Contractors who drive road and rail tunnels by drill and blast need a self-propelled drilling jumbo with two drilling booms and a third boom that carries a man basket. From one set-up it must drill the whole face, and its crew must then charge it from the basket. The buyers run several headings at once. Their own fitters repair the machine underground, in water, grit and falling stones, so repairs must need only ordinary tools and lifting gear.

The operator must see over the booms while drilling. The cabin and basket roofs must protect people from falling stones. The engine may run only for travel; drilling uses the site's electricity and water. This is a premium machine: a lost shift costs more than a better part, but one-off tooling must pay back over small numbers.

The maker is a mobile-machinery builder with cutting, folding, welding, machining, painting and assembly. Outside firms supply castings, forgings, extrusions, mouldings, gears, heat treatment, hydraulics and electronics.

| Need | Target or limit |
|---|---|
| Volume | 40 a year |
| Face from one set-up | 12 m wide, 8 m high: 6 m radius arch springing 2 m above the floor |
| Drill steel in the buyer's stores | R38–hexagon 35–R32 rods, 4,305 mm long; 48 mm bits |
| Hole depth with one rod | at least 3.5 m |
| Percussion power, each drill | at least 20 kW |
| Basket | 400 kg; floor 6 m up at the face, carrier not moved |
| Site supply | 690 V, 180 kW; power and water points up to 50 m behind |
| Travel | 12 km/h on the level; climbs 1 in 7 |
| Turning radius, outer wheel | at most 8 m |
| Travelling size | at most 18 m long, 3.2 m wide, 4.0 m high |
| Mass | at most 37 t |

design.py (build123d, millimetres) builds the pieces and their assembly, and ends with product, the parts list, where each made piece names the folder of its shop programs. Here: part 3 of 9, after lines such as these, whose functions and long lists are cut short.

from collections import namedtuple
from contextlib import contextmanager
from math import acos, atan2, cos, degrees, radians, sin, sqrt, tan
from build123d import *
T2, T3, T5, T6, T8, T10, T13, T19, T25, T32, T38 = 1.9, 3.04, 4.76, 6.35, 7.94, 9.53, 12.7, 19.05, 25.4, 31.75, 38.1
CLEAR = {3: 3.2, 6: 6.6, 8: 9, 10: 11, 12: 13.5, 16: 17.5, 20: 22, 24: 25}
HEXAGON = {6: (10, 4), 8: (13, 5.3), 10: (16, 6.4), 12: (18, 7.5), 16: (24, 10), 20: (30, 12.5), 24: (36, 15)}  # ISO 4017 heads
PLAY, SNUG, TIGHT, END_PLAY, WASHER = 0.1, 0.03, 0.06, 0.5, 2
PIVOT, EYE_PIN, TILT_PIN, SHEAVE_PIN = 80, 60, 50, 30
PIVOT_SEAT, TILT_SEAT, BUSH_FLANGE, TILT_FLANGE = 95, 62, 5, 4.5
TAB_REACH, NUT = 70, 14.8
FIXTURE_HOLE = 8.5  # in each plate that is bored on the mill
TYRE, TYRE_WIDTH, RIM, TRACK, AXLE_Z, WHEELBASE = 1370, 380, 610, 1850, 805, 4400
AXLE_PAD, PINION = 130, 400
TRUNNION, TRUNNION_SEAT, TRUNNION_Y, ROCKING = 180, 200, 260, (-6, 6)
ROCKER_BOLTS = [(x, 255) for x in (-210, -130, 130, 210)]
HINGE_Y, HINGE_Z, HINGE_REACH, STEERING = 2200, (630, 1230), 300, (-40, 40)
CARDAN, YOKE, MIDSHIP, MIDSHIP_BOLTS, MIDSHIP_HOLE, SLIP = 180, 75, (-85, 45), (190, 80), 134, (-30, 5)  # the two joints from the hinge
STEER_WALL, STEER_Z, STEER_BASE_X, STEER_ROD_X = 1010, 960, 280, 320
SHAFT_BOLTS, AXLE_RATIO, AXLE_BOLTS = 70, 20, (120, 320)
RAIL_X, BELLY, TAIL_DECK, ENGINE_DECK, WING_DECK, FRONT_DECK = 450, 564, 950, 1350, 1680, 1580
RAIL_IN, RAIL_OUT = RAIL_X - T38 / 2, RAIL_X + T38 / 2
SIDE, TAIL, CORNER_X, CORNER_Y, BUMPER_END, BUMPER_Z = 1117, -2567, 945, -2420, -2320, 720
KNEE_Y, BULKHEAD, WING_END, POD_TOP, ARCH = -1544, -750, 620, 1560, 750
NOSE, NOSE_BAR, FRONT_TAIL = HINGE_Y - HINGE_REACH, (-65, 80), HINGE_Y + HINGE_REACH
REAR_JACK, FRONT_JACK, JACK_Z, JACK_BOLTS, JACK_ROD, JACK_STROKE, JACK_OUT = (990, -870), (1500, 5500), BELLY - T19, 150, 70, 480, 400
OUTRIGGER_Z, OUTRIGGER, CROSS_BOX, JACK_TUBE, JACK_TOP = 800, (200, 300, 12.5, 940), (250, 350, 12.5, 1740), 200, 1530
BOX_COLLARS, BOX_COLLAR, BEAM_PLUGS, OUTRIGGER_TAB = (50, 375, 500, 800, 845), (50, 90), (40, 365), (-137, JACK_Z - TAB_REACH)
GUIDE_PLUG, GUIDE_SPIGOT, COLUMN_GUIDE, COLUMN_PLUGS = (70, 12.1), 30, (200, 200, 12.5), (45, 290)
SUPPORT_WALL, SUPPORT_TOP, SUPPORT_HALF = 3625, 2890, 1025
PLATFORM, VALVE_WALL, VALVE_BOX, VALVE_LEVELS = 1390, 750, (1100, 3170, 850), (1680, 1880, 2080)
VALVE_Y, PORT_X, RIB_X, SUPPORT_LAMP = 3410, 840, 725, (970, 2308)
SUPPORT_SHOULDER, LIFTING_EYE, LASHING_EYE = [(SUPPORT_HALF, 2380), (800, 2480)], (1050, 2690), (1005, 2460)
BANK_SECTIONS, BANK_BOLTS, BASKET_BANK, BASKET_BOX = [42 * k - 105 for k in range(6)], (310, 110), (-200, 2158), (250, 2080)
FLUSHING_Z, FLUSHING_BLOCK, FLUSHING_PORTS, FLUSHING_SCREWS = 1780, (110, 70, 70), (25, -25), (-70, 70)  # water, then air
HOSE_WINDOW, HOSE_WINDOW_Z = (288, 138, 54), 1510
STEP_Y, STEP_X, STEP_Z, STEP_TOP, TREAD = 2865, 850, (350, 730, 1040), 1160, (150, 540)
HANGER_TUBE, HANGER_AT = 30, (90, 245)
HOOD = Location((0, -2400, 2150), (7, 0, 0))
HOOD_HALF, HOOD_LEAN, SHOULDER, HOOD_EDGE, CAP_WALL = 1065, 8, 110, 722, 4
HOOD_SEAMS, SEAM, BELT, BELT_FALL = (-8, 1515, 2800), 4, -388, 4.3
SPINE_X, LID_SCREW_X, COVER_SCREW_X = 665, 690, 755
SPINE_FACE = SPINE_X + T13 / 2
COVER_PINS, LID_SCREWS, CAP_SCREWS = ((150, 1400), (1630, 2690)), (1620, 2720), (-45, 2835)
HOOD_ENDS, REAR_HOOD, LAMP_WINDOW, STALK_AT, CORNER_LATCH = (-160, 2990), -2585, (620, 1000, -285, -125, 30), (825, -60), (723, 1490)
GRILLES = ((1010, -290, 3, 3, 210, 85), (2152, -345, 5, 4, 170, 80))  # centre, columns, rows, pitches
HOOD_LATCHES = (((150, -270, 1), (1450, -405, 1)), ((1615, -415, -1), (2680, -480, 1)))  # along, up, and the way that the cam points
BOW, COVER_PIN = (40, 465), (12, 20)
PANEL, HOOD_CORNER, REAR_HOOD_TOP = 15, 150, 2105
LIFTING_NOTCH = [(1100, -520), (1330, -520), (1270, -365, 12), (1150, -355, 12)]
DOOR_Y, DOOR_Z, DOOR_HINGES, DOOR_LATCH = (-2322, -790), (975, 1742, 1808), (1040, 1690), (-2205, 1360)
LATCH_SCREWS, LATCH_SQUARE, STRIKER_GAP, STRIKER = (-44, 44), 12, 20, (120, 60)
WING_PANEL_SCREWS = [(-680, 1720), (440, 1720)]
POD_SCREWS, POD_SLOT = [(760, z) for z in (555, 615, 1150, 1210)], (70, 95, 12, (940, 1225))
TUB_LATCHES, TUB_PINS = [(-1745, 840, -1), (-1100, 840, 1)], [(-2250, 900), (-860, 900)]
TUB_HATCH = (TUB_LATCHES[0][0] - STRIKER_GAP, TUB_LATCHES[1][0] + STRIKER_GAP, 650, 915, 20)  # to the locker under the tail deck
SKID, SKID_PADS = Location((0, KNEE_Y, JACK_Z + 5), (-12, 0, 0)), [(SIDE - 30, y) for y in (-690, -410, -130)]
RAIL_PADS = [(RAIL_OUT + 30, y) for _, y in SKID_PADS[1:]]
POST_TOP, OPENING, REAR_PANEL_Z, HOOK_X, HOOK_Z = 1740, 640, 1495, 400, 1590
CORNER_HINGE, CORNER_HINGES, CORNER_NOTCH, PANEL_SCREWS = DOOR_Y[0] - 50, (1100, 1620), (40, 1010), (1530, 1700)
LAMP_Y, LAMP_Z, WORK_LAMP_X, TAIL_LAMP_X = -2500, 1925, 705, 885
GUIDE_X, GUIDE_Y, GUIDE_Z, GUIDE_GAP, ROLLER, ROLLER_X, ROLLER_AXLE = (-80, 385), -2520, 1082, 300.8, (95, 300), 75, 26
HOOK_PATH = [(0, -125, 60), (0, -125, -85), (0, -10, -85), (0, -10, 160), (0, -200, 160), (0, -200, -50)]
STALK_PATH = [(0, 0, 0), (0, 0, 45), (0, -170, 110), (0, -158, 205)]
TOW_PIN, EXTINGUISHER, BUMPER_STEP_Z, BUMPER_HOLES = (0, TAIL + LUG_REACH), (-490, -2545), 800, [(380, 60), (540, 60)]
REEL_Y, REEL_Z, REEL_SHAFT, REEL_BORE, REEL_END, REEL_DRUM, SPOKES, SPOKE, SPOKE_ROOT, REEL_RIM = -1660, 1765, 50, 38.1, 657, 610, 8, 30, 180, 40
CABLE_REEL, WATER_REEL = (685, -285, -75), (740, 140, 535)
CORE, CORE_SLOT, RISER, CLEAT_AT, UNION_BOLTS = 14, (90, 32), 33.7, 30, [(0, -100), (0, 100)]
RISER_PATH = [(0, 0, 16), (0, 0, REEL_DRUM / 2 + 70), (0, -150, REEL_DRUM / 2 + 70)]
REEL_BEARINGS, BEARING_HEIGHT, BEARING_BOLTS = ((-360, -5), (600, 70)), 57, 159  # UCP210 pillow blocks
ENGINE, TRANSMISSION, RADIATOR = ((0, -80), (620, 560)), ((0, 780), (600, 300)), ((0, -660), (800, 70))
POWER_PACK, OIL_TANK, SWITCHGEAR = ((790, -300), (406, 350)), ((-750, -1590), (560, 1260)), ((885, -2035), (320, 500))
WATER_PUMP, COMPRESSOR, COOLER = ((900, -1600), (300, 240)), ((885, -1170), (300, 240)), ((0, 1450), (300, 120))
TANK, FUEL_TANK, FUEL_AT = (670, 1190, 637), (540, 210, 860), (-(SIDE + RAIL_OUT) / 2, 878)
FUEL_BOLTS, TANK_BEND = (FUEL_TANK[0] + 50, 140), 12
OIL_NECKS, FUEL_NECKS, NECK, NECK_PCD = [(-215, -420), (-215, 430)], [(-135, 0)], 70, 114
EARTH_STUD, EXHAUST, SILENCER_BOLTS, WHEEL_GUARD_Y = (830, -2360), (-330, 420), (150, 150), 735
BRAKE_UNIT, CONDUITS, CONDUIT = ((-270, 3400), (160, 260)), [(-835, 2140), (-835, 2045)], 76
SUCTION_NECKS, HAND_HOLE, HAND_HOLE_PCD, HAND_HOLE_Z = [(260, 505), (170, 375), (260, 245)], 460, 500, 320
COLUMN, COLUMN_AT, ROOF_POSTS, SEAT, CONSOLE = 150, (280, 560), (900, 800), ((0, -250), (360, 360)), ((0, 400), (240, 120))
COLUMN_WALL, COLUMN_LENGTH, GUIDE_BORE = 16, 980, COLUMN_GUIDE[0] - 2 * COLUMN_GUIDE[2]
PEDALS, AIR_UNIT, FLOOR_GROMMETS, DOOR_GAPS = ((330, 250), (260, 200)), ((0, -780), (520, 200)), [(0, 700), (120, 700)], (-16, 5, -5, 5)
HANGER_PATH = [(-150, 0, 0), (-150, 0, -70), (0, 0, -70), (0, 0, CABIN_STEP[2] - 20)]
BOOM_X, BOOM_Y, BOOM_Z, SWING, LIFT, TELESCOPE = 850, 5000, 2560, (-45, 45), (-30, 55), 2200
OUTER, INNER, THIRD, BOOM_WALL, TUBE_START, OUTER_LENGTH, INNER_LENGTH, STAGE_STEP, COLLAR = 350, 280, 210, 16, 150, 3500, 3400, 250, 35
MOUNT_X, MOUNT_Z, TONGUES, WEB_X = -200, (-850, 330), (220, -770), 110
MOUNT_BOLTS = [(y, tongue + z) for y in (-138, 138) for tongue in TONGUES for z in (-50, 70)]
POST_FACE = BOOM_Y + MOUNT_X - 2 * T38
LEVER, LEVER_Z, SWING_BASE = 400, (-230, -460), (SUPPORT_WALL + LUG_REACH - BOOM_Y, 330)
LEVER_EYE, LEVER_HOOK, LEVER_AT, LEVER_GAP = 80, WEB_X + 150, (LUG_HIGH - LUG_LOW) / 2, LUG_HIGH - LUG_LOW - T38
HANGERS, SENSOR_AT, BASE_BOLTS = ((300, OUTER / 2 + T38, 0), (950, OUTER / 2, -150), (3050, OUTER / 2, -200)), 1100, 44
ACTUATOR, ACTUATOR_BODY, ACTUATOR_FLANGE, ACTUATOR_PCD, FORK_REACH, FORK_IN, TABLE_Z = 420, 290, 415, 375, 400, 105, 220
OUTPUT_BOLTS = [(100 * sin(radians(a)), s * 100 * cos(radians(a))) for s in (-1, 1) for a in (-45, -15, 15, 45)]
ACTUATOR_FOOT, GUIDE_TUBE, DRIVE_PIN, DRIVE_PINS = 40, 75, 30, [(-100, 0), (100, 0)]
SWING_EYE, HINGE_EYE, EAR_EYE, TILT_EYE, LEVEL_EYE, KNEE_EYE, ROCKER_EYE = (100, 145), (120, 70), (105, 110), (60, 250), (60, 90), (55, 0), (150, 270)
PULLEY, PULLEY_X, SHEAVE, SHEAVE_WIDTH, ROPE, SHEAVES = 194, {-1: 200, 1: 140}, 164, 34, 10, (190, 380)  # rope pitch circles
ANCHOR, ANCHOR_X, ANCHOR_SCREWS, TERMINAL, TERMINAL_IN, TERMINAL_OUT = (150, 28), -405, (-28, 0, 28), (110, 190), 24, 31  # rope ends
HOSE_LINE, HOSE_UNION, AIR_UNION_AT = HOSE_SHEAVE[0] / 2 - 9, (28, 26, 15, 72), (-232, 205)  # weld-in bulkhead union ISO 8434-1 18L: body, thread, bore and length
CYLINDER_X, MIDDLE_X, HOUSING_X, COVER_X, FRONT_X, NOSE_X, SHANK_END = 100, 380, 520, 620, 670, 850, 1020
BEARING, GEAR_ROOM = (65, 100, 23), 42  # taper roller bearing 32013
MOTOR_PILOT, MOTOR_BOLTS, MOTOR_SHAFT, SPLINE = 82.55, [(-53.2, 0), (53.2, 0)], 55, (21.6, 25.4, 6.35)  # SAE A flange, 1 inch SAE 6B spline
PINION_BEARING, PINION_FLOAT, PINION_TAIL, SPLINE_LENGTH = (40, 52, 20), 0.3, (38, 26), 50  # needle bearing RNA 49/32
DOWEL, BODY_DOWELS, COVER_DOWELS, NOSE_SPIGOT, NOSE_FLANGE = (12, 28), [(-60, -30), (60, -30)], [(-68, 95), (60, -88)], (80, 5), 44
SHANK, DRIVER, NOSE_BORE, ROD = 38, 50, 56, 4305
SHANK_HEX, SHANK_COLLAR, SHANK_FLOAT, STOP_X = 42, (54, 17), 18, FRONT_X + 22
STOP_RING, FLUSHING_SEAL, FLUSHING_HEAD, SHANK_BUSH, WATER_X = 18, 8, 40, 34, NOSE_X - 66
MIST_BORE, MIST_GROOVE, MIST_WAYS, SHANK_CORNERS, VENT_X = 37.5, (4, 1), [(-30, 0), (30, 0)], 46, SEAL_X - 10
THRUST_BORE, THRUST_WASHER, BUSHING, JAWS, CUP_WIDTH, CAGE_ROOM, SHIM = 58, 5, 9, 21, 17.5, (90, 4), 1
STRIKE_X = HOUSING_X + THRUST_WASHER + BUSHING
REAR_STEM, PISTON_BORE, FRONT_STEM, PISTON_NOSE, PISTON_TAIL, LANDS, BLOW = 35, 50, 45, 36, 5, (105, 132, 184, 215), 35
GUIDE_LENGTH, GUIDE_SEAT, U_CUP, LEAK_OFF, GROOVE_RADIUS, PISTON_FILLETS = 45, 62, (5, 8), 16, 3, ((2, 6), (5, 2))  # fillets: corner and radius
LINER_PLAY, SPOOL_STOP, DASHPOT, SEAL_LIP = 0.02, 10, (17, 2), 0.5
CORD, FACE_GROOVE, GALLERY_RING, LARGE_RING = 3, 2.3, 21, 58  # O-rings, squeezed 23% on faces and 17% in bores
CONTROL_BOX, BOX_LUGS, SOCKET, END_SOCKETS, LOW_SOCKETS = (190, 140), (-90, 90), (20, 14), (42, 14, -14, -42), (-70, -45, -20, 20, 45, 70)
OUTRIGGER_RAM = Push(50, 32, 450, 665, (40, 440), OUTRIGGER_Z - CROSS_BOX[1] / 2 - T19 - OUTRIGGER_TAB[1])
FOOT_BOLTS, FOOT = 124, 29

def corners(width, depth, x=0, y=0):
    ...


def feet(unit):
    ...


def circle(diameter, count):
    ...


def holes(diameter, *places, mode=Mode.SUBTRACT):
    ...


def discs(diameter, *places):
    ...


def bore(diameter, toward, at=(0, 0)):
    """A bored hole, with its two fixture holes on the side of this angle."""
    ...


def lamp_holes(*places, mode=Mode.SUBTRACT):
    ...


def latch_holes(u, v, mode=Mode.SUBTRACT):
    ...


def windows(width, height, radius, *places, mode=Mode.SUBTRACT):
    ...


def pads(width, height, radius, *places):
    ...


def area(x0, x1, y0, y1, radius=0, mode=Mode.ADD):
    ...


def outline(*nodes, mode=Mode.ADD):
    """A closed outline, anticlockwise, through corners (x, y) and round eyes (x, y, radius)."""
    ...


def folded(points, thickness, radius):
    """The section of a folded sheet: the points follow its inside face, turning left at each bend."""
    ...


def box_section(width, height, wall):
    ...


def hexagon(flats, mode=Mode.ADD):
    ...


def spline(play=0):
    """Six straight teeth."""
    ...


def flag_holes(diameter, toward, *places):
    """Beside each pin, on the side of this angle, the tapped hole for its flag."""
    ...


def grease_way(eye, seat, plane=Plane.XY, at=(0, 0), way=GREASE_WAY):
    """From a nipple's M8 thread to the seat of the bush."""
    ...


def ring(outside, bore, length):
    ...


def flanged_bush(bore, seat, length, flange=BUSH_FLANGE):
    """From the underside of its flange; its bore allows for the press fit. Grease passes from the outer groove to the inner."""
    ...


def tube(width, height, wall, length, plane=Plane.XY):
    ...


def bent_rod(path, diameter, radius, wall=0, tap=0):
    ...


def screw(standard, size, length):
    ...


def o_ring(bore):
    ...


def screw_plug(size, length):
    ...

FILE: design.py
def make_actuator_housing():
    with BuildPart() as p:
        with BuildSketch(Plane.XZ):
            outline((0, 0), (ACTUATOR_FLANGE / 2, 0), (ACTUATOR_FLANGE / 2, ACTUATOR_FOOT), (ACTUATOR_BODY / 2, ACTUATOR_FOOT), (ACTUATOR_BODY / 2, 90), (ACTUATOR_BODY / 2 - 8, 100), (ACTUATOR_BODY / 2 - 8, 250), (ACTUATOR_BODY / 2, 260),
                    (ACTUATOR_BODY / 2, ACTUATOR - 40), (80, ACTUATOR - 40), (80, 70), (100, 70), (100, 30), (0, 30))
        revolve(axis=Axis.Z)
        with BuildSketch(Plane.XZ.offset(120)):
            pads(70, 110, 6, (0, 175))
        extrude(amount=32)
        with BuildSketch():
            discs(CLEAR[20], *circle(ACTUATOR_PCD, 8))
        extrude(amount=ACTUATOR_FOOT, mode=Mode.SUBTRACT)
    return p.part


def make_actuator_shaft():
    with BuildPart() as p:
        with BuildSketch(Plane.XZ):
            outline((0, 30 + PLAY), (100 - PLAY, 30 + PLAY), (100 - PLAY, 70 - PLAY), (80 - PLAY, 70 - PLAY), (80 - PLAY, ACTUATOR - 39), (125, ACTUATOR - 39), (125, ACTUATOR), (0, ACTUATOR))
        revolve(axis=Axis.Z)
        with BuildSketch(Plane.XY.offset(ACTUATOR)):
            discs(20, *OUTPUT_BOLTS)
        extrude(amount=-39, mode=Mode.SUBTRACT)
        with BuildSketch(Plane.XY.offset(ACTUATOR)):
            discs(DRIVE_PIN - PLAY, *DRIVE_PINS)
        extrude(amount=22)
    return p.part


def make_inclinometer():
    with BuildPart() as p:
        with BuildSketch():
            pads(60, 100, 8)
            holes(CLEAR[8], (0, -40), (0, 40))
        extrude(amount=8)
        with BuildSketch():
            pads(60, 56, 6)
        extrude(amount=36)
    return p.part


def make_basket_panel():
    with BuildPart() as p:
        add(fitting((320, 150, 15, 90)))
        with BuildSketch(Plane.XY.offset(90)):
            discs(22, *[(50 * k - 125, 0) for k in range(6)])
        extrude(amount=45)
    return p.part


def make_sensor_hub():
    return fitting((60, 110, 8, 30))


def make_rock_pad():
    with BuildPart() as p:
        with BuildSketch(Plane.YZ):
            pads(150, 200, 50, (0, 55))
        extrude(amount=60, taper=8)
        with BuildSketch(Plane.YZ):
            discs(12, (-52, 90), (52, 90))
        extrude(amount=20, mode=Mode.SUBTRACT)
    return p.part


def make_rotation_motor():
    with BuildPart() as p:
        with BuildSketch(Plane.YZ):
            outline((*MOTOR_BOLTS[0], 14), (0, -1, 46), (*MOTOR_BOLTS[1], 14), (0, 1, 46))
            holes(CLEAR[12], *MOTOR_BOLTS)
        extrude(amount=-14)
        with BuildSketch(Plane.YZ):
            discs(MOTOR_PILOT - 0.05)
        extrude(amount=6)
        with BuildSketch(Plane.YZ):
            discs(80)
        extrude(amount=-170)
        with BuildSketch():
            outline((-60, 0), (6, 0), (6, 12.6), (-40, 12.6), (-40, 20), (-60, 20))
        revolve(axis=Axis.X, mode=Mode.SUBTRACT)
    return p.part


def make_rotation_motor_shaft():
    with BuildPart() as p:
        with BuildSketch():
            outline((-59.9, 0), (10, 0), (10, 12.5), (-40.1, 12.5), (-40.1, 19.9), (-59.9, 19.9))
        revolve(axis=Axis.X)
        with BuildSketch(Plane.ZY):
            spline(PLAY)
        extrude(amount=-MOTOR_SHAFT)
    return p.part


def make_pinion_bearing():
    """Outer ring and caged needles, which run on the pinion's journal."""
    inside, outside, width = PINION_BEARING
    with BuildPart() as p:
        add(ring(outside, inside, width))
        chamfer(p.edges().filter_by(GeomType.CIRCLE), 0.6)
    return p.part


def make_dowel():
    with BuildPart() as p:
        with BuildSketch():
            discs(DOWEL[0])
        extrude(amount=DOWEL[1])
        chamfer(p.edges().filter_by(GeomType.CIRCLE), 1.2)
    return p.part


def make_bearing_cup():
    with BuildPart() as p:
        with BuildSketch(Plane.XZ):
            outline((46, BEARING[2] - CUP_WIDTH), (BEARING[1] / 2, BEARING[2] - CUP_WIDTH), (BEARING[1] / 2, BEARING[2]), (41, BEARING[2]))
        revolve(axis=Axis.Z)
    return p.part


def make_bearing_shim():
    """Chosen at assembly, to leave the chuck's bearings without play."""
    return ring(BEARING[1] - 2 * PLAY, CAGE_ROOM[0], SHIM)


def make_bearing_cone():
    """With its rollers; the oil mist passes between them."""
    with BuildPart() as p:
        with BuildSketch(Plane.XZ):
            outline((BEARING[0] / 2, 0), (45.99, 0), (45.99, BEARING[2] - CUP_WIDTH), (40.99, BEARING[2]), (BEARING[0] / 2, BEARING[2]))
        revolve(axis=Axis.Z)
        with BuildSketch():
            with PolarLocations(43, 8):
                Rectangle(10, 4)
        extrude(amount=BEARING[2], mode=Mode.SUBTRACT)
    return p.part


def u_cup(stem):
    """Its lips face the guide, and are drawn as they stand free."""
    inner, outer, width = stem / 2, stem / 2 + U_CUP[0], U_CUP[1]
    with BuildPart() as p:
        with BuildSketch(Plane.XZ):
            outline((inner - SEAL_LIP, 0), (inner + 1, 0), (inner + 2, width / 2), (outer - 2, width / 2), (outer - 1, 0), (outer + SEAL_LIP, 0),
                    (outer, width / 2), (outer, width), (inner, width), (inner, width / 2))
        revolve(axis=Axis.Z)
    return p.part


def make_rear_piston_seal():
    return u_cup(REAR_STEM)


def make_front_piston_seal():
    return u_cup(FRONT_STEM)


def make_gallery_ring():
    return o_ring(GALLERY_RING)


def make_damper_ring():
    return o_ring(FRONT_STEM)


def make_large_ring():
    return o_ring(LARGE_RING)


def make_flushing_seal():
    return ring(NOSE_BORE, SHANK, FLUSHING_SEAL)


def make_accumulator():
    with BuildPart() as p:
        with BuildSketch(Plane.XZ):
            outline((0, -14), (12, -14), (12, 0), (22, 0), (39, 12), (39, 52), (25, 66), (0, 66))
        revolve(axis=Axis.Z)
    return p.part


def make_side_bolt():
    return screw("ISO4017", 16, HOUSING_X + 25)


def make_small_plug():
    return screw_plug(12, 12)


def make_large_plug():
    return screw_plug(24, 14)


def make_rope_terminal():
    with BuildPart() as p:
        with BuildSketch(Plane.XZ):
            outline((0, 0), (8, 0), (8, TERMINAL[0]), (10.5, TERMINAL[0]), (10.5, TERMINAL[1]), (ROPE / 2, TERMINAL[1]), (ROPE / 2, TERMINAL[0] + 10), (0, TERMINAL[0] + 10))
        revolve(axis=Axis.Z)
    return p.part

def make_rope_nut():
    with BuildPart() as p:
        with BuildSketch():
            hexagon(HEXAGON[16][0])
            holes(16)
        extrude(amount=NUT)
    return p.part


def make_hose_union():
    body, thread, way, length = HOSE_UNION
    with BuildPart() as p:
        with BuildSketch(Plane.XZ):
            area(way / 2, thread / 2, -length / 2, length / 2)
            area(way / 2, body / 2, 12 - length / 2, length / 2 - 12)
        revolve(axis=Axis.Z)
    return p.part


def make_shank_adapter():
    """A blow moves it about 1.2; off the rock it runs forward to the stop ring, out of the piston's reach.
    Oil mist passes along the blunt corners of its hexagon."""
    with BuildPart() as p:
        with BuildSketch():
            hexagon(SHANK_HEX)
            holes(SHANK_CORNERS, mode=Mode.INTERSECT)
        extrude(amount=STOP_X - SHANK_FLOAT - STRIKE_X)
        with BuildSketch(Plane.XY.offset(STOP_X - SHANK_FLOAT - STRIKE_X)):
            discs(SHANK_COLLAR[0])
        extrude(amount=-SHANK_COLLAR[1])
        with BuildSketch():
            discs(SHANK)
        extrude(amount=SHANK_END - STRIKE_X)
        with BuildSketch(Plane.XY.offset(WATER_X - 10 - STRIKE_X)):
            discs(11)
        extrude(amount=SHANK_END, mode=Mode.SUBTRACT)
        with BuildSketch(Plane.XZ):
            discs(9, (0, WATER_X - STRIKE_X))
        extrude(amount=-SHANK, mode=Mode.SUBTRACT)
    return p.part


def make_coupling_sleeve():
    return ring(55, SHANK, 160)


def make_drill_rod():
    with BuildPart() as p:
        with BuildSketch(Plane.XY.offset(85)):
            hexagon(35)
        extrude(amount=ROD - 160)
        with BuildSketch():
            discs(SHANK)
        extrude(amount=85)
        with BuildSketch(Plane.XY.offset(ROD)):
            discs(32)
        extrude(amount=-75)
        with BuildSketch():
            discs(9)
        extrude(amount=ROD, mode=Mode.SUBTRACT)
    return p.part


def make_button_bit():
    with BuildPart() as p:
        with BuildSketch(Plane.XZ):
            outline((16, 0), (21, 0), (21, 70), (24, 100), (20, 106), (4.5, 106), (4.5, 70), (16, 70))
        revolve(axis=Axis.Z)
        with BuildSketch(Plane.XY.offset(106)):
            discs(9, *circle(27, 6))
        extrude(amount=5, taper=25)
    return p.part


# Rear frame
def tail_plan(end):
    right = [(CORNER_X, TAIL), (SIDE, CORNER_Y), (SIDE, end)]
    return [(-x, y) for x, y in right[::-1]] + right


def both_sides(*places):
    return [(s * x, y) for x, y in places for s in (-1, 1)]


def belt_line(y):
    """Top edge of the side doors and fenders."""
    return DOOR_Z[1] + (y - DOOR_Y[0]) * (DOOR_Z[2] - DOOR_Z[1]) / (DOOR_Y[1] - DOOR_Y[0])


def make_rear_belly():
    with BuildPart() as p:
        with BuildSketch():
            area(-SIDE, SIDE, KNEE_Y, BULKHEAD)
            holes(140, *both_sides(REAR_JACK))
            holes(16, *both_sides(*corners(JACK_BOLTS, JACK_BOLTS, *REAR_JACK)))
        extrude(amount=-T19)
    return p.part


def make_rear_rail():
    low, high = TAIL_DECK - T19, ENGINE_DECK - T19
    with BuildPart() as p:
        with BuildSketch(Plane.YZ):
            outline((-2050, low), (-2050, 672), (KNEE_Y, BELLY), (-480, BELLY), (-280, 1020), (280, 1020), (480, BELLY), (NOSE, BELLY), (NOSE, high), (BULKHEAD, high), (BULKHEAD, low))
            holes(30, (BULKHEAD, low))
            windows(420, 300, 120, (1400, STEER_Z))
        extrude(amount=T38 / 2, both=True)
    return p.part


def tub_outline():
    outline((BUMPER_END, TAIL_DECK + 10), (BUMPER_END, BUMPER_Z - 10), (KNEE_Y, JACK_Z), (BULKHEAD - 25, JACK_Z), (BULKHEAD - 25, TAIL_DECK + 10))
    windows(120, 155, 35, (-905, 720))


def make_tub_side():
    with BuildPart() as p:
        with BuildSketch(Plane.YZ):
            tub_outline()
            area(*TUB_HATCH, Mode.SUBTRACT)
            holes(8, *TUB_PINS)
        extrude(amount=T13 / 2, both=True)
    return p.part


def make_tub_cover():
    with BuildPart() as p:
        with BuildSketch(Plane.YZ):
            tub_outline()
            holes(COVER_PIN[0] + END_PLAY, *TUB_PINS)
            for u, v, _ in TUB_LATCHES:
                latch_holes(u, v)
        extrude(amount=T5 / 2, both=True)
    return p.part


def make_jack_web():
    """Takes a rear jack's load to the rail."""
    with BuildPart() as p:
        with BuildSketch(Plane.XZ):
            area(RAIL_OUT, SIDE, BELLY, TAIL_DECK - T19)
        extrude(amount=T13 / 2, both=True)
    return p.part


def make_skid_plate():
    with BuildPart() as p:
        with BuildSketch():
            area(2 - SIDE, SIDE - 2, -780, -5)
            holes(CLEAR[16], *skid_bolts())
        extrude(amount=T10)
    return p.part


def make_tail_deck():
    with BuildPart() as p:
        with BuildSketch():
            outline(*tail_plan(BULKHEAD))
            fillet(vertices().sort_by(Axis.Y)[:4], 60)
            holes(150, *both_sides(REAR_JACK))
            holes(12, *feet(OIL_TANK), *feet(SWITCHGEAR), *feet(WATER_PUMP), *feet(COMPRESSOR), EARTH_STUD)
            holes(CLEAR[8], EXTINGUISHER)
            holes(EYE_PIN + 1, TOW_PIN)
            flag_holes(EYE_PIN, 0, TOW_PIN)
        extrude(amount=-T19)
    return p.part


def make_bumper():
    with BuildPart() as p:
        with BuildSketch():
            folded(tail_plan(BUMPER_END), T13, 40)
        extrude(amount=TAIL_DECK - BUMPER_Z)
        with BuildSketch(Plane.XZ):
            pads(300, 85, 25, (0, 155))
            discs(14, *both_sides(*BUMPER_HOLES))
        extrude(amount=-TAIL + 20, mode=Mode.SUBTRACT)
    return p.part


def make_bumper_step():
    with BuildPart() as p:
        with BuildSketch():
            outline((-95, 0), (-95, -85, 45), (95, -85, 45), (95, 0))
            windows(190, 70, 30, (0, -65))
        extrude(amount=T32 / 2, both=True)
    return p.part


def make_rocker_wall():
    with BuildPart() as p:
        with BuildSketch(Plane.XZ):
            area(-RAIL_IN, RAIL_IN, 190, ENGINE_DECK - T19 - AXLE_Z)
            holes(24, *ROCKER_BOLTS)
        extrude(amount=T32 / 2, both=True)
    return p.part


def make_steering_wall():
    with BuildPart() as p:
        with BuildSketch(Plane.XZ):
            area(-RAIL_IN, RAIL_IN, BELLY, ENGINE_DECK - T19)
            holes(180, (0, AXLE_Z))
            holes(120, (0, 1180))
        extrude(amount=T25)
    return p.part


def make_nose_bar():
    with BuildPart() as p:
        with BuildSketch(Plane.XZ):
            area(-RAIL_IN, RAIL_IN, *NOSE_BAR)
        extrude(amount=T38)
    return p.part


def make_bearing_post():
    """Carries the rear midship bearing"""
    with BuildPart() as p:
        with BuildSketch(Plane.XZ):
            area(-120, 120, HINGE_Z[0] + 80 - AXLE_Z, 110)
            holes(MIDSHIP_HOLE)
            holes(12, *corners(*MIDSHIP_BOLTS))
        extrude(amount=T38)
    return p.part


def make_hinge_tongue():
    with BuildPart() as p:
        with BuildSketch():
            outline((-300, -HINGE_REACH), (300, -HINGE_REACH), (0, 0, HINGE_EYE[0]))
            bore(PIVOT_SEAT, -90)
        extrude(amount=T38 / 2, both=True)
        grease_way(HINGE_EYE, PIVOT_SEAT, way=6.8)
    return p.part


def make_hinge_lug():
    with BuildPart() as p:
        with BuildSketch():
            outline((300, HINGE_REACH), (-300, HINGE_REACH), (0, 0, 110))
            bore(PIVOT, 90)
            flag_holes(PIVOT, 90)
        extrude(amount=T38 / 2, both=True)
    return p.part


def make_engine_deck():
    with BuildPart() as p:
        with BuildSketch():
            area(-RAIL_OUT, RAIL_OUT, BULKHEAD, NOSE)
            area(-200, 200, 610, 970, 30, Mode.SUBTRACT)
            holes(16, *feet(ENGINE), *feet(TRANSMISSION))
            holes(CLEAR[12], *corners(*SILENCER_BOLTS, *EXHAUST))
            holes(12, *feet(RADIATOR), *feet(COOLER))
            holes(120, *both_sides((280, 1700)), EXHAUST)
        extrude(amount=-T19)
    return p.part


def make_bulkhead():
    with BuildPart() as p:
        with BuildSketch(Plane.XZ):
            area(-SIDE, SIDE, TAIL_DECK, WING_DECK - T19)
            area(-430, 430, ENGINE_DECK + 30, 2000, 40, Mode.SUBTRACT)
        extrude(amount=T19)
    return p.part


def make_wing_wall():
    with BuildPart() as p:
        with BuildSketch(Plane.YZ):
            area(BULKHEAD, WING_END - 10, ENGINE_DECK, WING_DECK - T19)
        extrude(amount=T19 / 2, both=True)
    return p.part


def make_wing_deck():
    with BuildPart() as p:
        with BuildSketch():
            area(RAIL_X - 20, SIDE, BULKHEAD - T19, WING_END)
            holes(16, *feet(POWER_PACK))
        extrude(amount=T19 / 2, both=True)
        with BuildSketch(Plane.XZ.offset(-WING_END)):
            discs(8, (800, 0))
        extrude(amount=24, mode=Mode.SUBTRACT)
    return p.part


def make_pod_floor():
    """Its back is a guard, which keeps rock that the tyre carries round off the fuel tank and the batteries"""
    with BuildPart() as p:
        with BuildSketch(Plane.YZ):
            folded([(WHEEL_GUARD_Y + T13, 890), (WHEEL_GUARD_Y + T13, 0), (STEER_WALL - 12, 0)], T13, T13)
        extrude(amount=(SIDE - RAIL_OUT) / 2, both=True)
        with BuildSketch():
            discs(CLEAR[12], *corners(*FUEL_BOLTS, 0, FUEL_AT[1]))
        extrude(amount=-T13, mode=Mode.SUBTRACT)
    return p.part


def make_right_fender():
    back = DOOR_Y[1] + 16
    with BuildPart() as p:
        with BuildSketch(Plane.XY.offset(520)):
            folded([(SIDE, back), (SIDE, STEER_WALL), (RAIL_OUT, STEER_WALL)], T5, 10)
        extrude(amount=1500)
        with BuildSketch(Plane.YZ):
            outline((back, belt_line(back)), (WING_END, belt_line(WING_END)), (WING_END, POD_TOP), (1100, POD_TOP), (1100, 2100), (back, 2100))
            discs(2 * ARCH, (0, AXLE_Z))
            area(-900, 0, 400, TAIL_DECK + 20)
            discs(CLEAR[6], *WING_PANEL_SCREWS)
            discs(8, *POD_SCREWS)
            pads(*POD_SLOT)
            area(-620, 390, WING_DECK + 10, 1790, 10)
        extrude(amount=SIDE + 10, mode=Mode.SUBTRACT)
    return p.part


def make_left_fender():
    return mirror(make_right_fender(), Plane.YZ)


def make_arch_trim():
    with BuildPart() as p:
        with BuildSketch(Plane.YZ):
            discs(2 * ARCH + 130)
            holes(2 * ARCH - 10)
            area(-900, 900, -900, 300, mode=Mode.SUBTRACT)
        extrude(amount=T19 / 2, both=True)
    return p.part


def make_spine():
    """Carries the hood, the lamps and a reel's motor."""
    top = [(point.Y, point.Z) for point in ((HOOD * Pos(0, y, -T13)).position for y in (2640, -40))]
    (front, high), back = top[0], BULKHEAD - T19
    with BuildPart() as p:
        with BuildSketch(Plane.YZ):
            outline((TAIL + T13, TAIL_DECK), (back, TAIL_DECK), (back, 2260), (front - 70, high - 110), (front - 70, WING_DECK), (front, WING_DECK), *top,
                    (LAMP_Y, 2040), (LAMP_Y, POST_TOP), (TAIL + T13, POST_TOP))
            area(-2270, -910, 900, 1640, 30, Mode.SUBTRACT)
            area(-1420, -900, 1760, 2150, 60, Mode.SUBTRACT)
            holes(100, (REEL_Y, REEL_Z), (-2400, LAMP_Z + 70))
            holes(CONDUIT + 0.5, *CONDUITS)
            holes(10, *corners(140, 140, REEL_Y, REEL_Z))
        extrude(amount=T13 / 2, both=True)
    return p.part


def make_conduit():
    """Carries a mains cable from spine to spine, 100 clear of the reels"""
    return ring(CONDUIT, CONDUIT - 6, 2 * SPINE_FACE + 30)


def make_hood_rail():
    with BuildPart() as p:
        with BuildSketch():
            area(SPINE_X - T13 / 2, COVER_SCREW_X + 30, -65, 2860)
            holes(8, *[(COVER_SCREW_X, y) for y in (*COVER_PINS[0], *COVER_PINS[1], *CAP_SCREWS)], *[(LID_SCREW_X, y) for y in (*LID_SCREWS, *CAP_SCREWS)])
        extrude(amount=T13 / 2, both=True)
    return p.part


def make_rear_post():
    with BuildPart() as p:
        with BuildSketch(Plane.XZ):
            area(575, 740, TAIL_DECK, POST_TOP)
            holes(8, *[(605, z) for z in PANEL_SCREWS])
            area(CORNER_LATCH[0] - STRIKER_GAP, 800, 1180, 1640, 20, Mode.SUBTRACT)
        extrude(amount=T13 / 2, both=True)
    return p.part


def make_side_post():
    with BuildPart() as p:
        with BuildSketch(Plane.YZ):
            area(CORNER_HINGE, DOOR_Y[0] + 20, TAIL_DECK, POST_TOP)
            area(BUMPER_END - 30, DOOR_LATCH[0] - STRIKER_GAP, DOOR_LATCH[1] - 30, DOOR_LATCH[1] + 30, 12)
        extrude(amount=T13 / 2, both=True)
    return p.part


def make_rear_cross_bar():
    with BuildPart() as p:
        with BuildSketch():
            area(-500, 500, TAIL, TAIL + 85)
            area(-650, 650, TAIL, TAIL + 50)
            holes(8, *both_sides((400, TAIL + 55)))
        extrude(amount=T19)
    return p.part


def make_lamp_plate():
    with BuildPart() as p:
        with BuildSketch(Plane.XZ):
            area(590, 1000, LAMP_Z - 95, LAMP_Z + 95, 10)
            lamp_holes((WORK_LAMP_X, LAMP_Z), (TAIL_LAMP_X, LAMP_Z))
        extrude(amount=T6 / 2, both=True)
    return p.part


def make_rocker_bracket():
    with BuildPart() as p:
        with BuildSketch(Plane.XZ):
            outline((0, 0, ROCKER_EYE[0]), (255, 200), (255, 305), (-255, 305), (-255, 200))
            bore(TRUNNION_SEAT, 90)
            holes(CLEAR[24], *ROCKER_BOLTS)
        extrude(amount=T38 / 2, both=True)
        grease_way(ROCKER_EYE, TRUNNION_SEAT, Plane.XZ)
    return p.part


def make_trunnion_bush():
    return flanged_bush(TRUNNION, TRUNNION_SEAT, 38)


# Front frame and outriggers
def make_front_belly():
    with BuildPart() as p:
        with BuildSketch():
            area(-RAIL_OUT, RAIL_OUT, FRONT_TAIL, 3600)
            holes(CLEAR[12], *both_sides(*corners(BASE_BOLTS, BASE_BOLTS, COLUMN_AT[0], HINGE_Y + COLUMN_AT[1])))
            holes(12, *feet(BRAKE_UNIT))
        extrude(amount=-T19)
    return p.part


def make_front_rail():
    seat, top, end = AXLE_Z + AXLE_PAD + T38, FRONT_DECK - T25, FRONT_JACK[1] - CROSS_BOX[0] / 2
    with BuildPart() as p:
        with BuildSketch(Plane.YZ):
            outline((FRONT_TAIL, BELLY), (WHEELBASE - 450, BELLY), (WHEELBASE - 260, seat), (WHEELBASE + 260, seat), (WHEELBASE + 420, 670), (end, 670), (end, 930), (4800, top), (FRONT_TAIL, top))
            windows(300, 200, 90, (3800, 1280))
        extrude(amount=T38 / 2, both=True)
    return p.part


def make_front_tail_plate():
    with BuildPart() as p:
        with BuildSketch(Plane.XZ):
            area(-RAIL_IN, RAIL_IN, BELLY, FRONT_DECK - T25)
            holes(MIDSHIP_HOLE, (0, AXLE_Z))
            holes(12, *corners(*MIDSHIP_BOLTS, 0, AXLE_Z))
            windows(300, 130, 60, (0, 1440))
        extrude(amount=-T38)
    return p.part


def make_axle_seat():
    with BuildPart() as p:
        with BuildSketch():
            pads(190, 400, 15)
            holes(24, *corners(*AXLE_BOLTS))
        extrude(amount=T38)
    return p.part


def make_column_guide():
    with BuildPart() as p:
        with BuildSketch():
            box_section(*COLUMN_GUIDE)
        extrude(amount=FRONT_DECK - T25 - BELLY)
        with BuildSketch(Plane.XZ):
            discs(40, (0, 32))
        extrude(amount=-COLUMN, mode=Mode.SUBTRACT)
    return p.part


def make_front_deck():
    with BuildPart() as p:
        with BuildSketch():
            area(-RAIL_OUT, RAIL_OUT, FRONT_TAIL, SUPPORT_WALL - T25)
            windows(GUIDE_BORE + 4, GUIDE_BORE + 4, 15, *both_sides((COLUMN_AT[0], HINGE_Y + COLUMN_AT[1])))
            windows(600, 380, 80, (0, 3260))
            holes(70, *[(x, HINGE_Y + y) for x, y in FLOOR_GROMMETS])
        extrude(amount=-T25)
    return p.part


def make_support_deck():
    with BuildPart() as p:
        with BuildSketch():
            area(-SUPPORT_HALF - 25, SUPPORT_HALF + 25, SUPPORT_WALL - T25, POST_FACE + 20)
            holes(100, *both_sides((560, 3690)))
        extrude(amount=-T25)
    return p.part


def make_support_wall():
    with BuildPart() as p:
        with BuildSketch(Plane.XZ):
            outline((-SUPPORT_HALF, FRONT_DECK), (SUPPORT_HALF, FRONT_DECK), *SUPPORT_SHOULDER, *[(-x, z) for x, z in SUPPORT_SHOULDER[::-1]])
            windows(220, 200, 80, *both_sides((540, 1780), (190, 1780)))
            windows(170, 110, 30, *both_sides(*[(PORT_X, z) for z in VALVE_LEVELS]))
            holes(12, *corners(*BANK_BOLTS, *BASKET_BANK))
            holes(8, *[(BASKET_BOX[0], BASKET_BOX[1] + z) for z in BOX_LUGS])
            lamp_holes(*both_sides(SUPPORT_LAMP))
        extrude(amount=T25)
    return p.part


def make_support_rib():
    with BuildPart() as p:
        with BuildSketch(Plane.YZ):
            outline((SUPPORT_WALL, FRONT_DECK), (POST_FACE - OUTER, FRONT_DECK), (POST_FACE - OUTER, SUPPORT_TOP - 30), (SUPPORT_WALL, 2400))
            holes(340, (4050, 1920))
        extrude(amount=T25 / 2, both=True)
    return p.part


def make_boom_post():
    with BuildPart() as p:
        with BuildSketch(Plane.XY.offset(FRONT_DECK - BOOM_Z)):
            box_section(OUTER, OUTER, BOOM_WALL)
        extrude(amount=SUPPORT_TOP - FRONT_DECK)
    return p.part


def make_support_beam():
    """From post to post over a rail, which it loads with the 220 kN of an extended boom"""
    return tube(INNER, INNER, BOOM_WALL, BOOM_X - OUTER, Plane.YZ)


def make_post_face():
    with BuildPart() as p:
        with BuildSketch(Plane.YZ):
            area(-OUTER / 2, OUTER / 2, MOUNT_Z[0], MOUNT_Z[1] - 5)
            holes(24, *MOUNT_BOLTS)
        extrude(amount=T38)
    return p.part


def make_swing_anchor():
    """From rib to rib, with an eye for the swing cylinder of a drill boom and one for the basket's."""
    eyes, near, far = [(x, BOOM_Y + SWING_BASE[0]) for x in (BOOM_X - SWING_BASE[1], SWING_BASE[1])], T25 / 2, RIB_X - T25 / 2
    with BuildPart() as p:
        with BuildSketch():
            outline((near, SUPPORT_WALL), (far, SUPPORT_WALL), (far, SUPPORT_WALL + 130), *[(*eye, LEVER_EYE) for eye in eyes], (near, SUPPORT_WALL + 130))
            holes(PIVOT, *eyes)
            flag_holes(PIVOT, -90, *eyes)
            holes(FIXTURE_HOLE, (near + 190, SUPPORT_WALL + 60), (far - 60, SUPPORT_WALL + 60))
        extrude(amount=T38 / 2, both=True)
    return p.part


def make_support_tie():
    with BuildPart() as p:
        with BuildSketch():
            area(-SUPPORT_HALF - 15, SUPPORT_HALF + 15, POST_FACE - OUTER - 15, POST_FACE + 15, 40)
            holes(80, *[(x, POST_FACE - OUTER / 2) for x in (-BOOM_X, 0, BOOM_X)])
        extrude(amount=T25)
    return p.part


def make_lifting_eye():
    with BuildPart() as p:
        with BuildSketch(Plane.XZ):
            outline(*SUPPORT_SHOULDER[::-1], (*LIFTING_EYE, 90))
            holes(80, LIFTING_EYE)
            holes(50, LASHING_EYE)
        extrude(amount=T32 / 2, both=True)
    return p.part


def make_cross_box():
    with BuildPart() as p:
        with BuildSketch(Plane.YZ):
            box_section(*CROSS_BOX[:3])
        extrude(amount=CROSS_BOX[3] / 2, both=True)
    return p.part


def make_box_collar():
    """Rings the cross box where an outrigger's plugs bear, run in and run out; two take the 490 kN at the mouth"""
    with BuildPart() as p:
        with BuildSketch(Plane.YZ):
            pads(CROSS_BOX[0] + 2 * BOX_COLLAR[0], CROSS_BOX[1] + 2 * BOX_COLLAR[1], 70)
            windows(*CROSS_BOX[:2], 2 * CROSS_BOX[2] - 2)
        extrude(amount=T38 / 2, both=True)
    return p.part


def make_foot_pad():
    with BuildPart() as p:
        with BuildSketch():
            pads(60, 170, 8)
            holes(16, (0, -FOOT_BOLTS / 2), (0, FOOT_BOLTS / 2))
        extrude(amount=-T19)
    return p.part


def outrigger_feet():
    return [(FRONT_JACK[0] + OUTRIGGER_TAB[0] - OUTRIGGER_RAM.stroke - OUTRIGGER_RAM.closed + x, s * FOOT_BOLTS / 2) for x in OUTRIGGER_RAM.feet for s in (-1, 1)]


def skid_bolts():
    return both_sides(*[(x, y + s * FOOT_BOLTS / 2) for x, y in SKID_PADS + RAIL_PADS for s in (-1, 1)])


def beam_plug_seats():
    """On an outrigger beam: two rings of plugs, each with two above, two below and one on each side."""
    width, height = OUTRIGGER[:2]
    return [Plane((x, y, z), z_dir=way) for x in BEAM_PLUGS for s in (-1, 1) for y, z, way in ((-39, s * height / 2, Z * s), (39, s * height / 2, Z * s), (s * width / 2, 0, Y * s))]


def column_plug_seats():
    return [Plane(way * COLUMN / 2 + Z * z, z_dir=way) for z in COLUMN_PLUGS for way in (X, Y, -X, -Y)]


def plugged(body, seats):
    with BuildPart() as p:
        add(body)
        with BuildSketch(*seats):
            discs(GUIDE_SPIGOT)
        extrude(amount=-20, mode=Mode.SUBTRACT)
    return p.part


def make_outrigger_beam():
    return plugged(tube(*OUTRIGGER, Plane.YZ), beam_plug_seats())


def make_beam_diaphragm():
    """Inside the beam, behind a ring of plugs"""
    width, height, wall, _ = OUTRIGGER
    with BuildPart() as p:
        with BuildSketch(Plane.YZ):
            pads(width - 2 * wall, height - 2 * wall, 30)
        extrude(amount=T32 / 2, both=True)
    return p.part


def make_guide_plug():
    """The outriggers and the cabin columns slide on these, greased; at assembly they are faced to suit the tubes as measured"""
    with BuildPart() as p:
        with BuildSketch():
            discs(GUIDE_PLUG[0])
        extrude(amount=GUIDE_PLUG[1])
        with BuildSketch():
            discs(GUIDE_SPIGOT - 0.4)
        extrude(amount=-7)
    return p.part


def make_jack_housing():
    return tube(JACK_TUBE + 30, JACK_TUBE, 8, JACK_TOP - JACK_Z - T25)


def make_jack_flange():
    with BuildPart() as p:
        with BuildSketch():
            pads(250, 280, 25)
            holes(140)
            holes(16, *corners(JACK_BOLTS, JACK_BOLTS))
        extrude(amount=T25)
    return p.part


def make_jack_collar():
    with BuildPart() as p:
        with BuildSketch():
            pads(250, 280, 25)
            windows(JACK_TUBE, JACK_TUBE + 30, 14)
        extrude(amount=T19)
    return p.part


def make_front_fender():
    with BuildPart() as p:
        with BuildSketch(Plane.YZ):
            folded([(0, 740), (-370, 740), (-745, 330), (-745, -90)], T5, 480)
        extrude(amount=640 / 2, both=True)
    return p.part


def make_platform():
    with BuildPart() as p:
        with BuildSketch():
            area(RAIL_OUT, VALVE_BOX[0] + 15, VALVE_BOX[1] - 20, SUPPORT_WALL - T25)
            holes(40, (640, 3560))
        extrude(amount=T13 / 2, both=True)
    return p.part


def make_valve_wall():
    with BuildPart() as p:
        with BuildSketch(Plane.YZ):
            area(VALVE_BOX[1] + 15, SUPPORT_WALL - T25, PLATFORM, PLATFORM + VALVE_BOX[2] - 10)
            holes(12, *[place for z in VALVE_LEVELS for place in corners(*BANK_BOLTS, VALVE_Y, z)])
            holes(8, *[(VALVE_BOX[1] + 35, z) for z in (1450, 2180)], *[(VALVE_Y, VALVE_LEVELS[2] + z) for z in BOX_LUGS], *[(VALVE_Y + y, FLUSHING_Z) for y in FLUSHING_SCREWS])
            windows(*HOSE_WINDOW, (VALVE_Y, HOSE_WINDOW_Z))
        extrude(amount=T13 / 2, both=True)
    return p.part


def make_valve_cover():
    """The left one stands on its head."""
    x, y, height = VALVE_BOX
    with BuildPart() as p:
        with BuildSketch():
            folded([(VALVE_WALL - T13 / 2, y + 60), (VALVE_WALL - T13 / 2, y), (x - 90, y), (x, y + 90), (x, SUPPORT_WALL - T25 - 5)], T2, 5)
        extrude(amount=height)
        with BuildSketch(Plane.YZ):
            discs(CLEAR[8], *[(y + 35, z - PLATFORM) for z in (1450, 2180)])
        extrude(amount=VALVE_WALL, mode=Mode.SUBTRACT)
        with BuildSketch(Plane.XZ.offset(-y)):
            discs(85, (950, height - 140), (950, 140))
        extrude(amount=T2, mode=Mode.SUBTRACT)
    return p.part


def make_valve_cover_top():
    x, y, end = VALVE_BOX[0] + 3, VALVE_BOX[1] - 3, SUPPORT_WALL - T25 - 5
    with BuildPart() as p:
        with BuildSketch():
            outline((VALVE_WALL - 10, y), (x - 90, y), (x, y + 90), (x, end), (VALVE_WALL - 10, end))
        extrude(amount=T2 / 2, both=True)
    return p.part


def make_lamp_bracket():
    with BuildPart() as p:
        with BuildSketch(Plane.XZ):
            area(820, 1100, 770, PLATFORM - T13)
            lamp_holes((1025, 860), (900, 1270))
            windows(160, 220, 30, (960, 1070))
        extrude(amount=T8 / 2, both=True)
    return p.part


def make_step_side():
    inside, outside, foot = STEP_X - 35, STEP_X + TREAD[0], STEP_Z[0] - 20
    with BuildPart() as p:
        with BuildSketch(Plane.XZ):
            outline((RAIL_OUT, BELLY + 20), (inside, BELLY + 20), (STEP_X, BELLY), (STEP_X, foot), (outside, foot), (outside, STEP_TOP), (inside, STEP_TOP), (inside, STEP_Z[2]), (RAIL_OUT, STEP_Z[2]))
            area(STEP_X + 30, outside + 30, STEP_Z[1] + 25, STEP_Z[2] - 45, 15, Mode.SUBTRACT)
        extrude(amount=T10 / 2, both=True)
    return p.part


def make_step_tread():
    """Three lead up the front frame; the fourth hangs from the cabin, under its door."""
    width, length = TREAD
    with BuildPart() as p:
        with BuildSketch():
            area(0, width, -length / 2, length / 2)
            windows(25, 170, 12, *corners(55, 210, width / 2))
            holes(HANGER_TUBE, *[(HANGER_AT[0], s * HANGER_AT[1]) for s in (-1, 1)])
        extrude(amount=T10)
    return p.part


def make_step_hanger():
    return bent_rod(HANGER_PATH, HANGER_TUBE, 50, 4)


# Reels, line guides and tanks
def reel_rim(radius):
    with BuildPart() as p:
        with BuildSketch():
            discs(2 * radius)
            holes(2 * (radius - REEL_RIM))
        extrude(amount=10, both=True)
    return p.part


def spoke_tip(size):
    """Where the corners of a spoke meet the rim."""
    return sqrt((size[0] - REEL_RIM) ** 2 - 20 ** 2)


def reel_shaft_length(bearings):
    return REEL_END - abs(bearings[1]) + 28


def reel_entry(size):
    """From the outer end of a reel's shaft to the middle of its drum."""
    return REEL_END - abs(size[1] + size[2]) / 2


def reel_drum(size):
    length = size[2] - size[1] - 2 * T8
    with BuildPart() as p:
        add(ring(REEL_DRUM, REEL_DRUM - 12, length))
        with BuildSketch(Plane.XZ):
            discs(70, (0, length / 2))
        extrude(amount=-REEL_DRUM, mode=Mode.SUBTRACT)
    return p.part


def coil(outside, size, end):
    """The turns of a line; the first of them leave room for its end."""
    width = size[2] - size[1] - 2 * T8
    with BuildPart() as p:
        add(ring(outside, REEL_DRUM, width))
        with BuildSketch(Plane.XY.offset(width / 2)):
            area(end, 50, 200, REEL_DRUM / 2 + 105)
        extrude(amount=50, both=True, mode=Mode.SUBTRACT)
    return p.part


def make_cable_reel_rim():
    return reel_rim(CABLE_REEL[0])


def make_water_reel_rim():
    return reel_rim(WATER_REEL[0])


def make_reel_spoke():
    return tube(40, SPOKE, 3, spoke_tip(CABLE_REEL) - SPOKE_ROOT, Plane.YZ)


def make_cable_reel_drum():
    return reel_drum(CABLE_REEL)


def make_water_reel_drum():
    return reel_drum(WATER_REEL)


def make_reel_disc():
    with BuildPart() as p:
        with BuildSketch():
            discs(REEL_DRUM + 60)
            holes(REEL_SHAFT)
            holes(120, (-110, 0), (110, 0))  # hand holes
        extrude(amount=T8)
    return p.part


def make_cable_reel_shaft():
    """The cable's sheath ends in a cleat on the drum; its four cores curve in through the slot and run to the slip ring."""
    with BuildPart() as p:
        add(ring(REEL_SHAFT + SNUG, REEL_BORE, reel_shaft_length(REEL_BEARINGS[0])))
        with BuildSketch(Plane.XZ), Locations((0, reel_entry(CABLE_REEL))):
            SlotOverall(*CORE_SLOT, rotation=90)
        extrude(amount=-REEL_SHAFT, mode=Mode.SUBTRACT)
    return p.part


def make_water_reel_shaft():
    """It is the pipe from the riser to the swivel."""
    with BuildPart() as p:
        add(ring(REEL_SHAFT + SNUG, REEL_BORE, reel_shaft_length(REEL_BEARINGS[1])))
        with BuildSketch(Plane.XZ):
            discs(34, (0, reel_entry(WATER_REEL)))
        extrude(amount=-REEL_SHAFT, mode=Mode.SUBTRACT)
    return p.part


def make_shaft_plug():
    with BuildPart() as p:
        with BuildSketch():
            discs(REEL_BORE - 0.2)
        extrude(amount=-T6)
    return p.part


def make_water_riser():
    """Welded into the shaft; the hose is coupled to it on the drum."""
    return bent_rod(RISER_PATH, RISER, 70, 2.6)


def make_reel_stand():
    return tube(50, 120, 5, REEL_Z - BEARING_HEIGHT - T19 - TAIL_DECK)


def make_bearing_pad():
    with BuildPart() as p:
        with BuildSketch():
            pads(64, 220, 8)
            holes(16, (0, -BEARING_BOLTS / 2), (0, BEARING_BOLTS / 2))
            holes(9)
        extrude(amount=-T19)
    return p.part


def make_guide_pedestal():
    top = GUIDE_Z - T19 - TAIL_DECK - T8
    with BuildPart() as p:
        with BuildSketch(Plane.YZ):
            folded([(130, 0), (130, top), (-38, top), (-38, 0)], T8, 12)
        extrude(amount=370 / 2, both=True)
        with BuildSketch(Plane.XZ):
            pads(130, 22, 10, (-90, 70), (90, 70))
        extrude(amount=60, mode=Mode.SUBTRACT)
        with BuildSketch():
            discs(22, (-ROLLER_X, 0), (ROLLER_X, 0))
        extrude(amount=top + T8, mode=Mode.SUBTRACT)
    return p.part

def make_guide_base():
    with BuildPart() as p:
        with BuildSketch():
            area(-140, 189, -55, 55)
            holes(16, (-ROLLER_X, 0), (ROLLER_X, 0))
        extrude(amount=-T19)
    return p.part


def make_guide_frame():
    with BuildPart() as p:
        with BuildSketch(Plane.XZ):
            folded([(175, 0), (175, GUIDE_GAP), (-140, GUIDE_GAP)], T13, 22)
        extrude(amount=110 / 2, both=True)
        with BuildSketch():
            discs(ROLLER_AXLE + 0.5, (-ROLLER_X, 0), (ROLLER_X, 0))
        extrude(amount=GUIDE_GAP + T13, mode=Mode.SUBTRACT)
    return p.part


def make_guide_roller():
    return ring(ROLLER[0], ROLLER[0] - 68, ROLLER[1])


def make_guide_bar():
    with BuildPart() as p:
        with BuildSketch(Plane.YZ):
            discs(36)
        extrude(amount=190 / 2, both=True)
    return p.part


def make_hook_plate():
    with BuildPart() as p:
        with BuildSketch(Plane.XZ):
            pads(180, 165, 25)
            holes(8, *corners(120, 105))
        extrude(amount=T10)
    return p.part


def make_line_hook():
    return bent_rod(HOOK_PATH, 20, 36)


def make_stalk():
    return bent_rod(STALK_PATH, 18, 30, tap=8)


def make_oil_tank_base():
    with BuildPart() as p:
        with BuildSketch():
            pads(TANK[0] + 10, TANK[1] + 110, 10)
            holes(CLEAR[12], *corners(*OIL_TANK[1]))
        extrude(amount=T13)
    return p.part


def make_oil_tank_shell():
    """The top and both ends."""
    width, length, height = TANK
    with BuildPart() as p:
        with BuildSketch(Plane.YZ):
            folded([(length / 2, 0), (length / 2, height), (-length / 2, height), (-length / 2, 0)], T8, TANK_BEND)
        extrude(amount=width / 2, both=True)
        with BuildSketch(Plane.XY.offset(height)):
            discs(NECK, *OIL_NECKS, *SUCTION_NECKS)
        extrude(amount=T8, mode=Mode.SUBTRACT)
        with BuildSketch(Plane.XZ), Locations((0, HAND_HOLE_Z)):
            discs(HAND_HOLE)
            discs(8, *circle(HAND_HOLE_PCD, 12))
        extrude(amount=length, mode=Mode.SUBTRACT)
    return p.part


def make_oil_tank_side():
    _, length, height = TANK
    with BuildPart() as p:
        with BuildSketch(Plane.YZ):
            outline((-length / 2, 0), (length / 2, 0), *[(s * (length / 2 - TANK_BEND), height - TANK_BEND, TANK_BEND) for s in (1, -1)])
        extrude(amount=T5 / 2, both=True)
    return p.part


def make_fuel_tank_base():
    with BuildPart() as p:
        with BuildSketch():
            pads(FUEL_TANK[0] + 90, FUEL_TANK[1] + 20, 10)
            holes(12, *corners(*FUEL_BOLTS))
        extrude(amount=T13)
    return p.part


def make_fuel_tank_shell():
    """The front and the top."""
    width, length, height = FUEL_TANK
    with BuildPart() as p:
        with BuildSketch(Plane.YZ):
            folded([(length / 2, 0), (length / 2, height), (-length / 2, height)], T5, TANK_BEND)
        extrude(amount=width / 2, both=True)
        with BuildSketch(Plane.XY.offset(height)):
            discs(NECK, *FUEL_NECKS)
        extrude(amount=T5, mode=Mode.SUBTRACT)
    return p.part


def make_fuel_tank_end():
    """The back, folded round both sides."""
    width, length, height = FUEL_TANK
    side, back = width / 2 - 12, 8 - length / 2
    with BuildPart() as p:
        with BuildSketch():
            folded([(-side, length / 2), (-side, back), (side, back), (side, length / 2)], T5, TANK_BEND)
        extrude(amount=height)
        fillet(p.edges().filter_by(Axis.X).group_by(Axis.Y)[-1].group_by(Axis.Z)[-1], TANK_BEND)
    return p.part


def make_tank_boss():
    with BuildPart() as p:
        with BuildSketch():
            discs(NECK_PCD + 26)
            holes(NECK)
            holes(8, *circle(NECK_PCD, 4))
        extrude(amount=T13)
    return p.part


# Hood and doors
def hood_side(side=1):
    """The inside face of the hood's side: along the rig, and up the slope."""
    return Plane((side * HOOD_HALF, 0, 0), x_dir=(0, 1, 0), z_dir=(cos(radians(HOOD_LEAN)), 0, side * sin(radians(HOOD_LEAN))))


def under_hood(inset, depth):
    """In the hood's section, this far inside its side and below its top."""
    return HOOD_HALF + depth * tan(radians(HOOD_LEAN)) - inset / cos(radians(HOOD_LEAN)), -depth


def grille_place(k):
    return Location(GRILLES[k][:2], -BELT_FALL)


def grille_size(k):
    _, _, columns, rows, across, up = GRILLES[k]
    return columns * across + 10, rows * up


def grille_screws(k):
    places = corners(grille_size(k)[0] + 36, grille_size(k)[1] - 40)
    return places if k else [(u, max(v, 0) if u > 0 else v) for u, v in places]


def grille_outline(k, side, edge, radius):
    """The rear grille steps up over the lifting notch."""
    pads(grille_size(k)[0] + 2 * side, grille_size(k)[1] + 2 * edge, radius)
    if k == 0:
        area(side - GRILLES[k][4] / 2, 400, -150, -GRILLES[k][5] / 2 - edge, 10, Mode.SUBTRACT)


def hood_cover(k):
    start, end = HOOD_SEAMS[k] + SEAM, HOOD_SEAMS[k + 1] - SEAM
    with BuildPart() as p:
        with BuildSketch(Plane.XZ.offset(-end)):
            folded([(HOOD_HALF + 700 * tan(radians(HOOD_LEAN)), -700), (HOOD_HALF, 0), (HOOD_EDGE, 0)], T3, SHOULDER)
        extrude(amount=end - start)
        with BuildSketch(hood_side()):
            with Locations(grille_place(k)):
                grille_outline(k, 0, 0, 30)
                discs(CLEAR[6], *grille_screws(k))
            outline((-10, BELT), (-10, -800), (3000, -800), (3000, BELT - 3000 * tan(radians(BELT_FALL))))
            outline(*LIFTING_NOTCH)
            for u, v, _ in HOOD_LATCHES[k]:
                latch_holes(u, v, Mode.ADD)
        extrude(amount=20, both=True, mode=Mode.SUBTRACT)
        with BuildSketch():
            discs(COVER_PIN[0] + END_PLAY, *[(COVER_SCREW_X, y) for y in COVER_PINS[k]])
        extrude(amount=T3, mode=Mode.SUBTRACT)
    return p.part


def grille(k):
    _, _, columns, rows, across, up = GRILLES[k]
    with BuildPart() as p:
        with BuildSketch():
            grille_outline(k, 35, 8, 15)
            holes(6, *grille_screws(k))
            cells = [(column, row) for column in range(columns) for row in range(rows) if k or row or not column]
            windows(across - 30, up - 28, 14, *[((column - (columns - 1) / 2) * across, (row - (rows - 1) / 2) * up) for column, row in cells])
        extrude(amount=PANEL / 2, both=True)
    return p.part
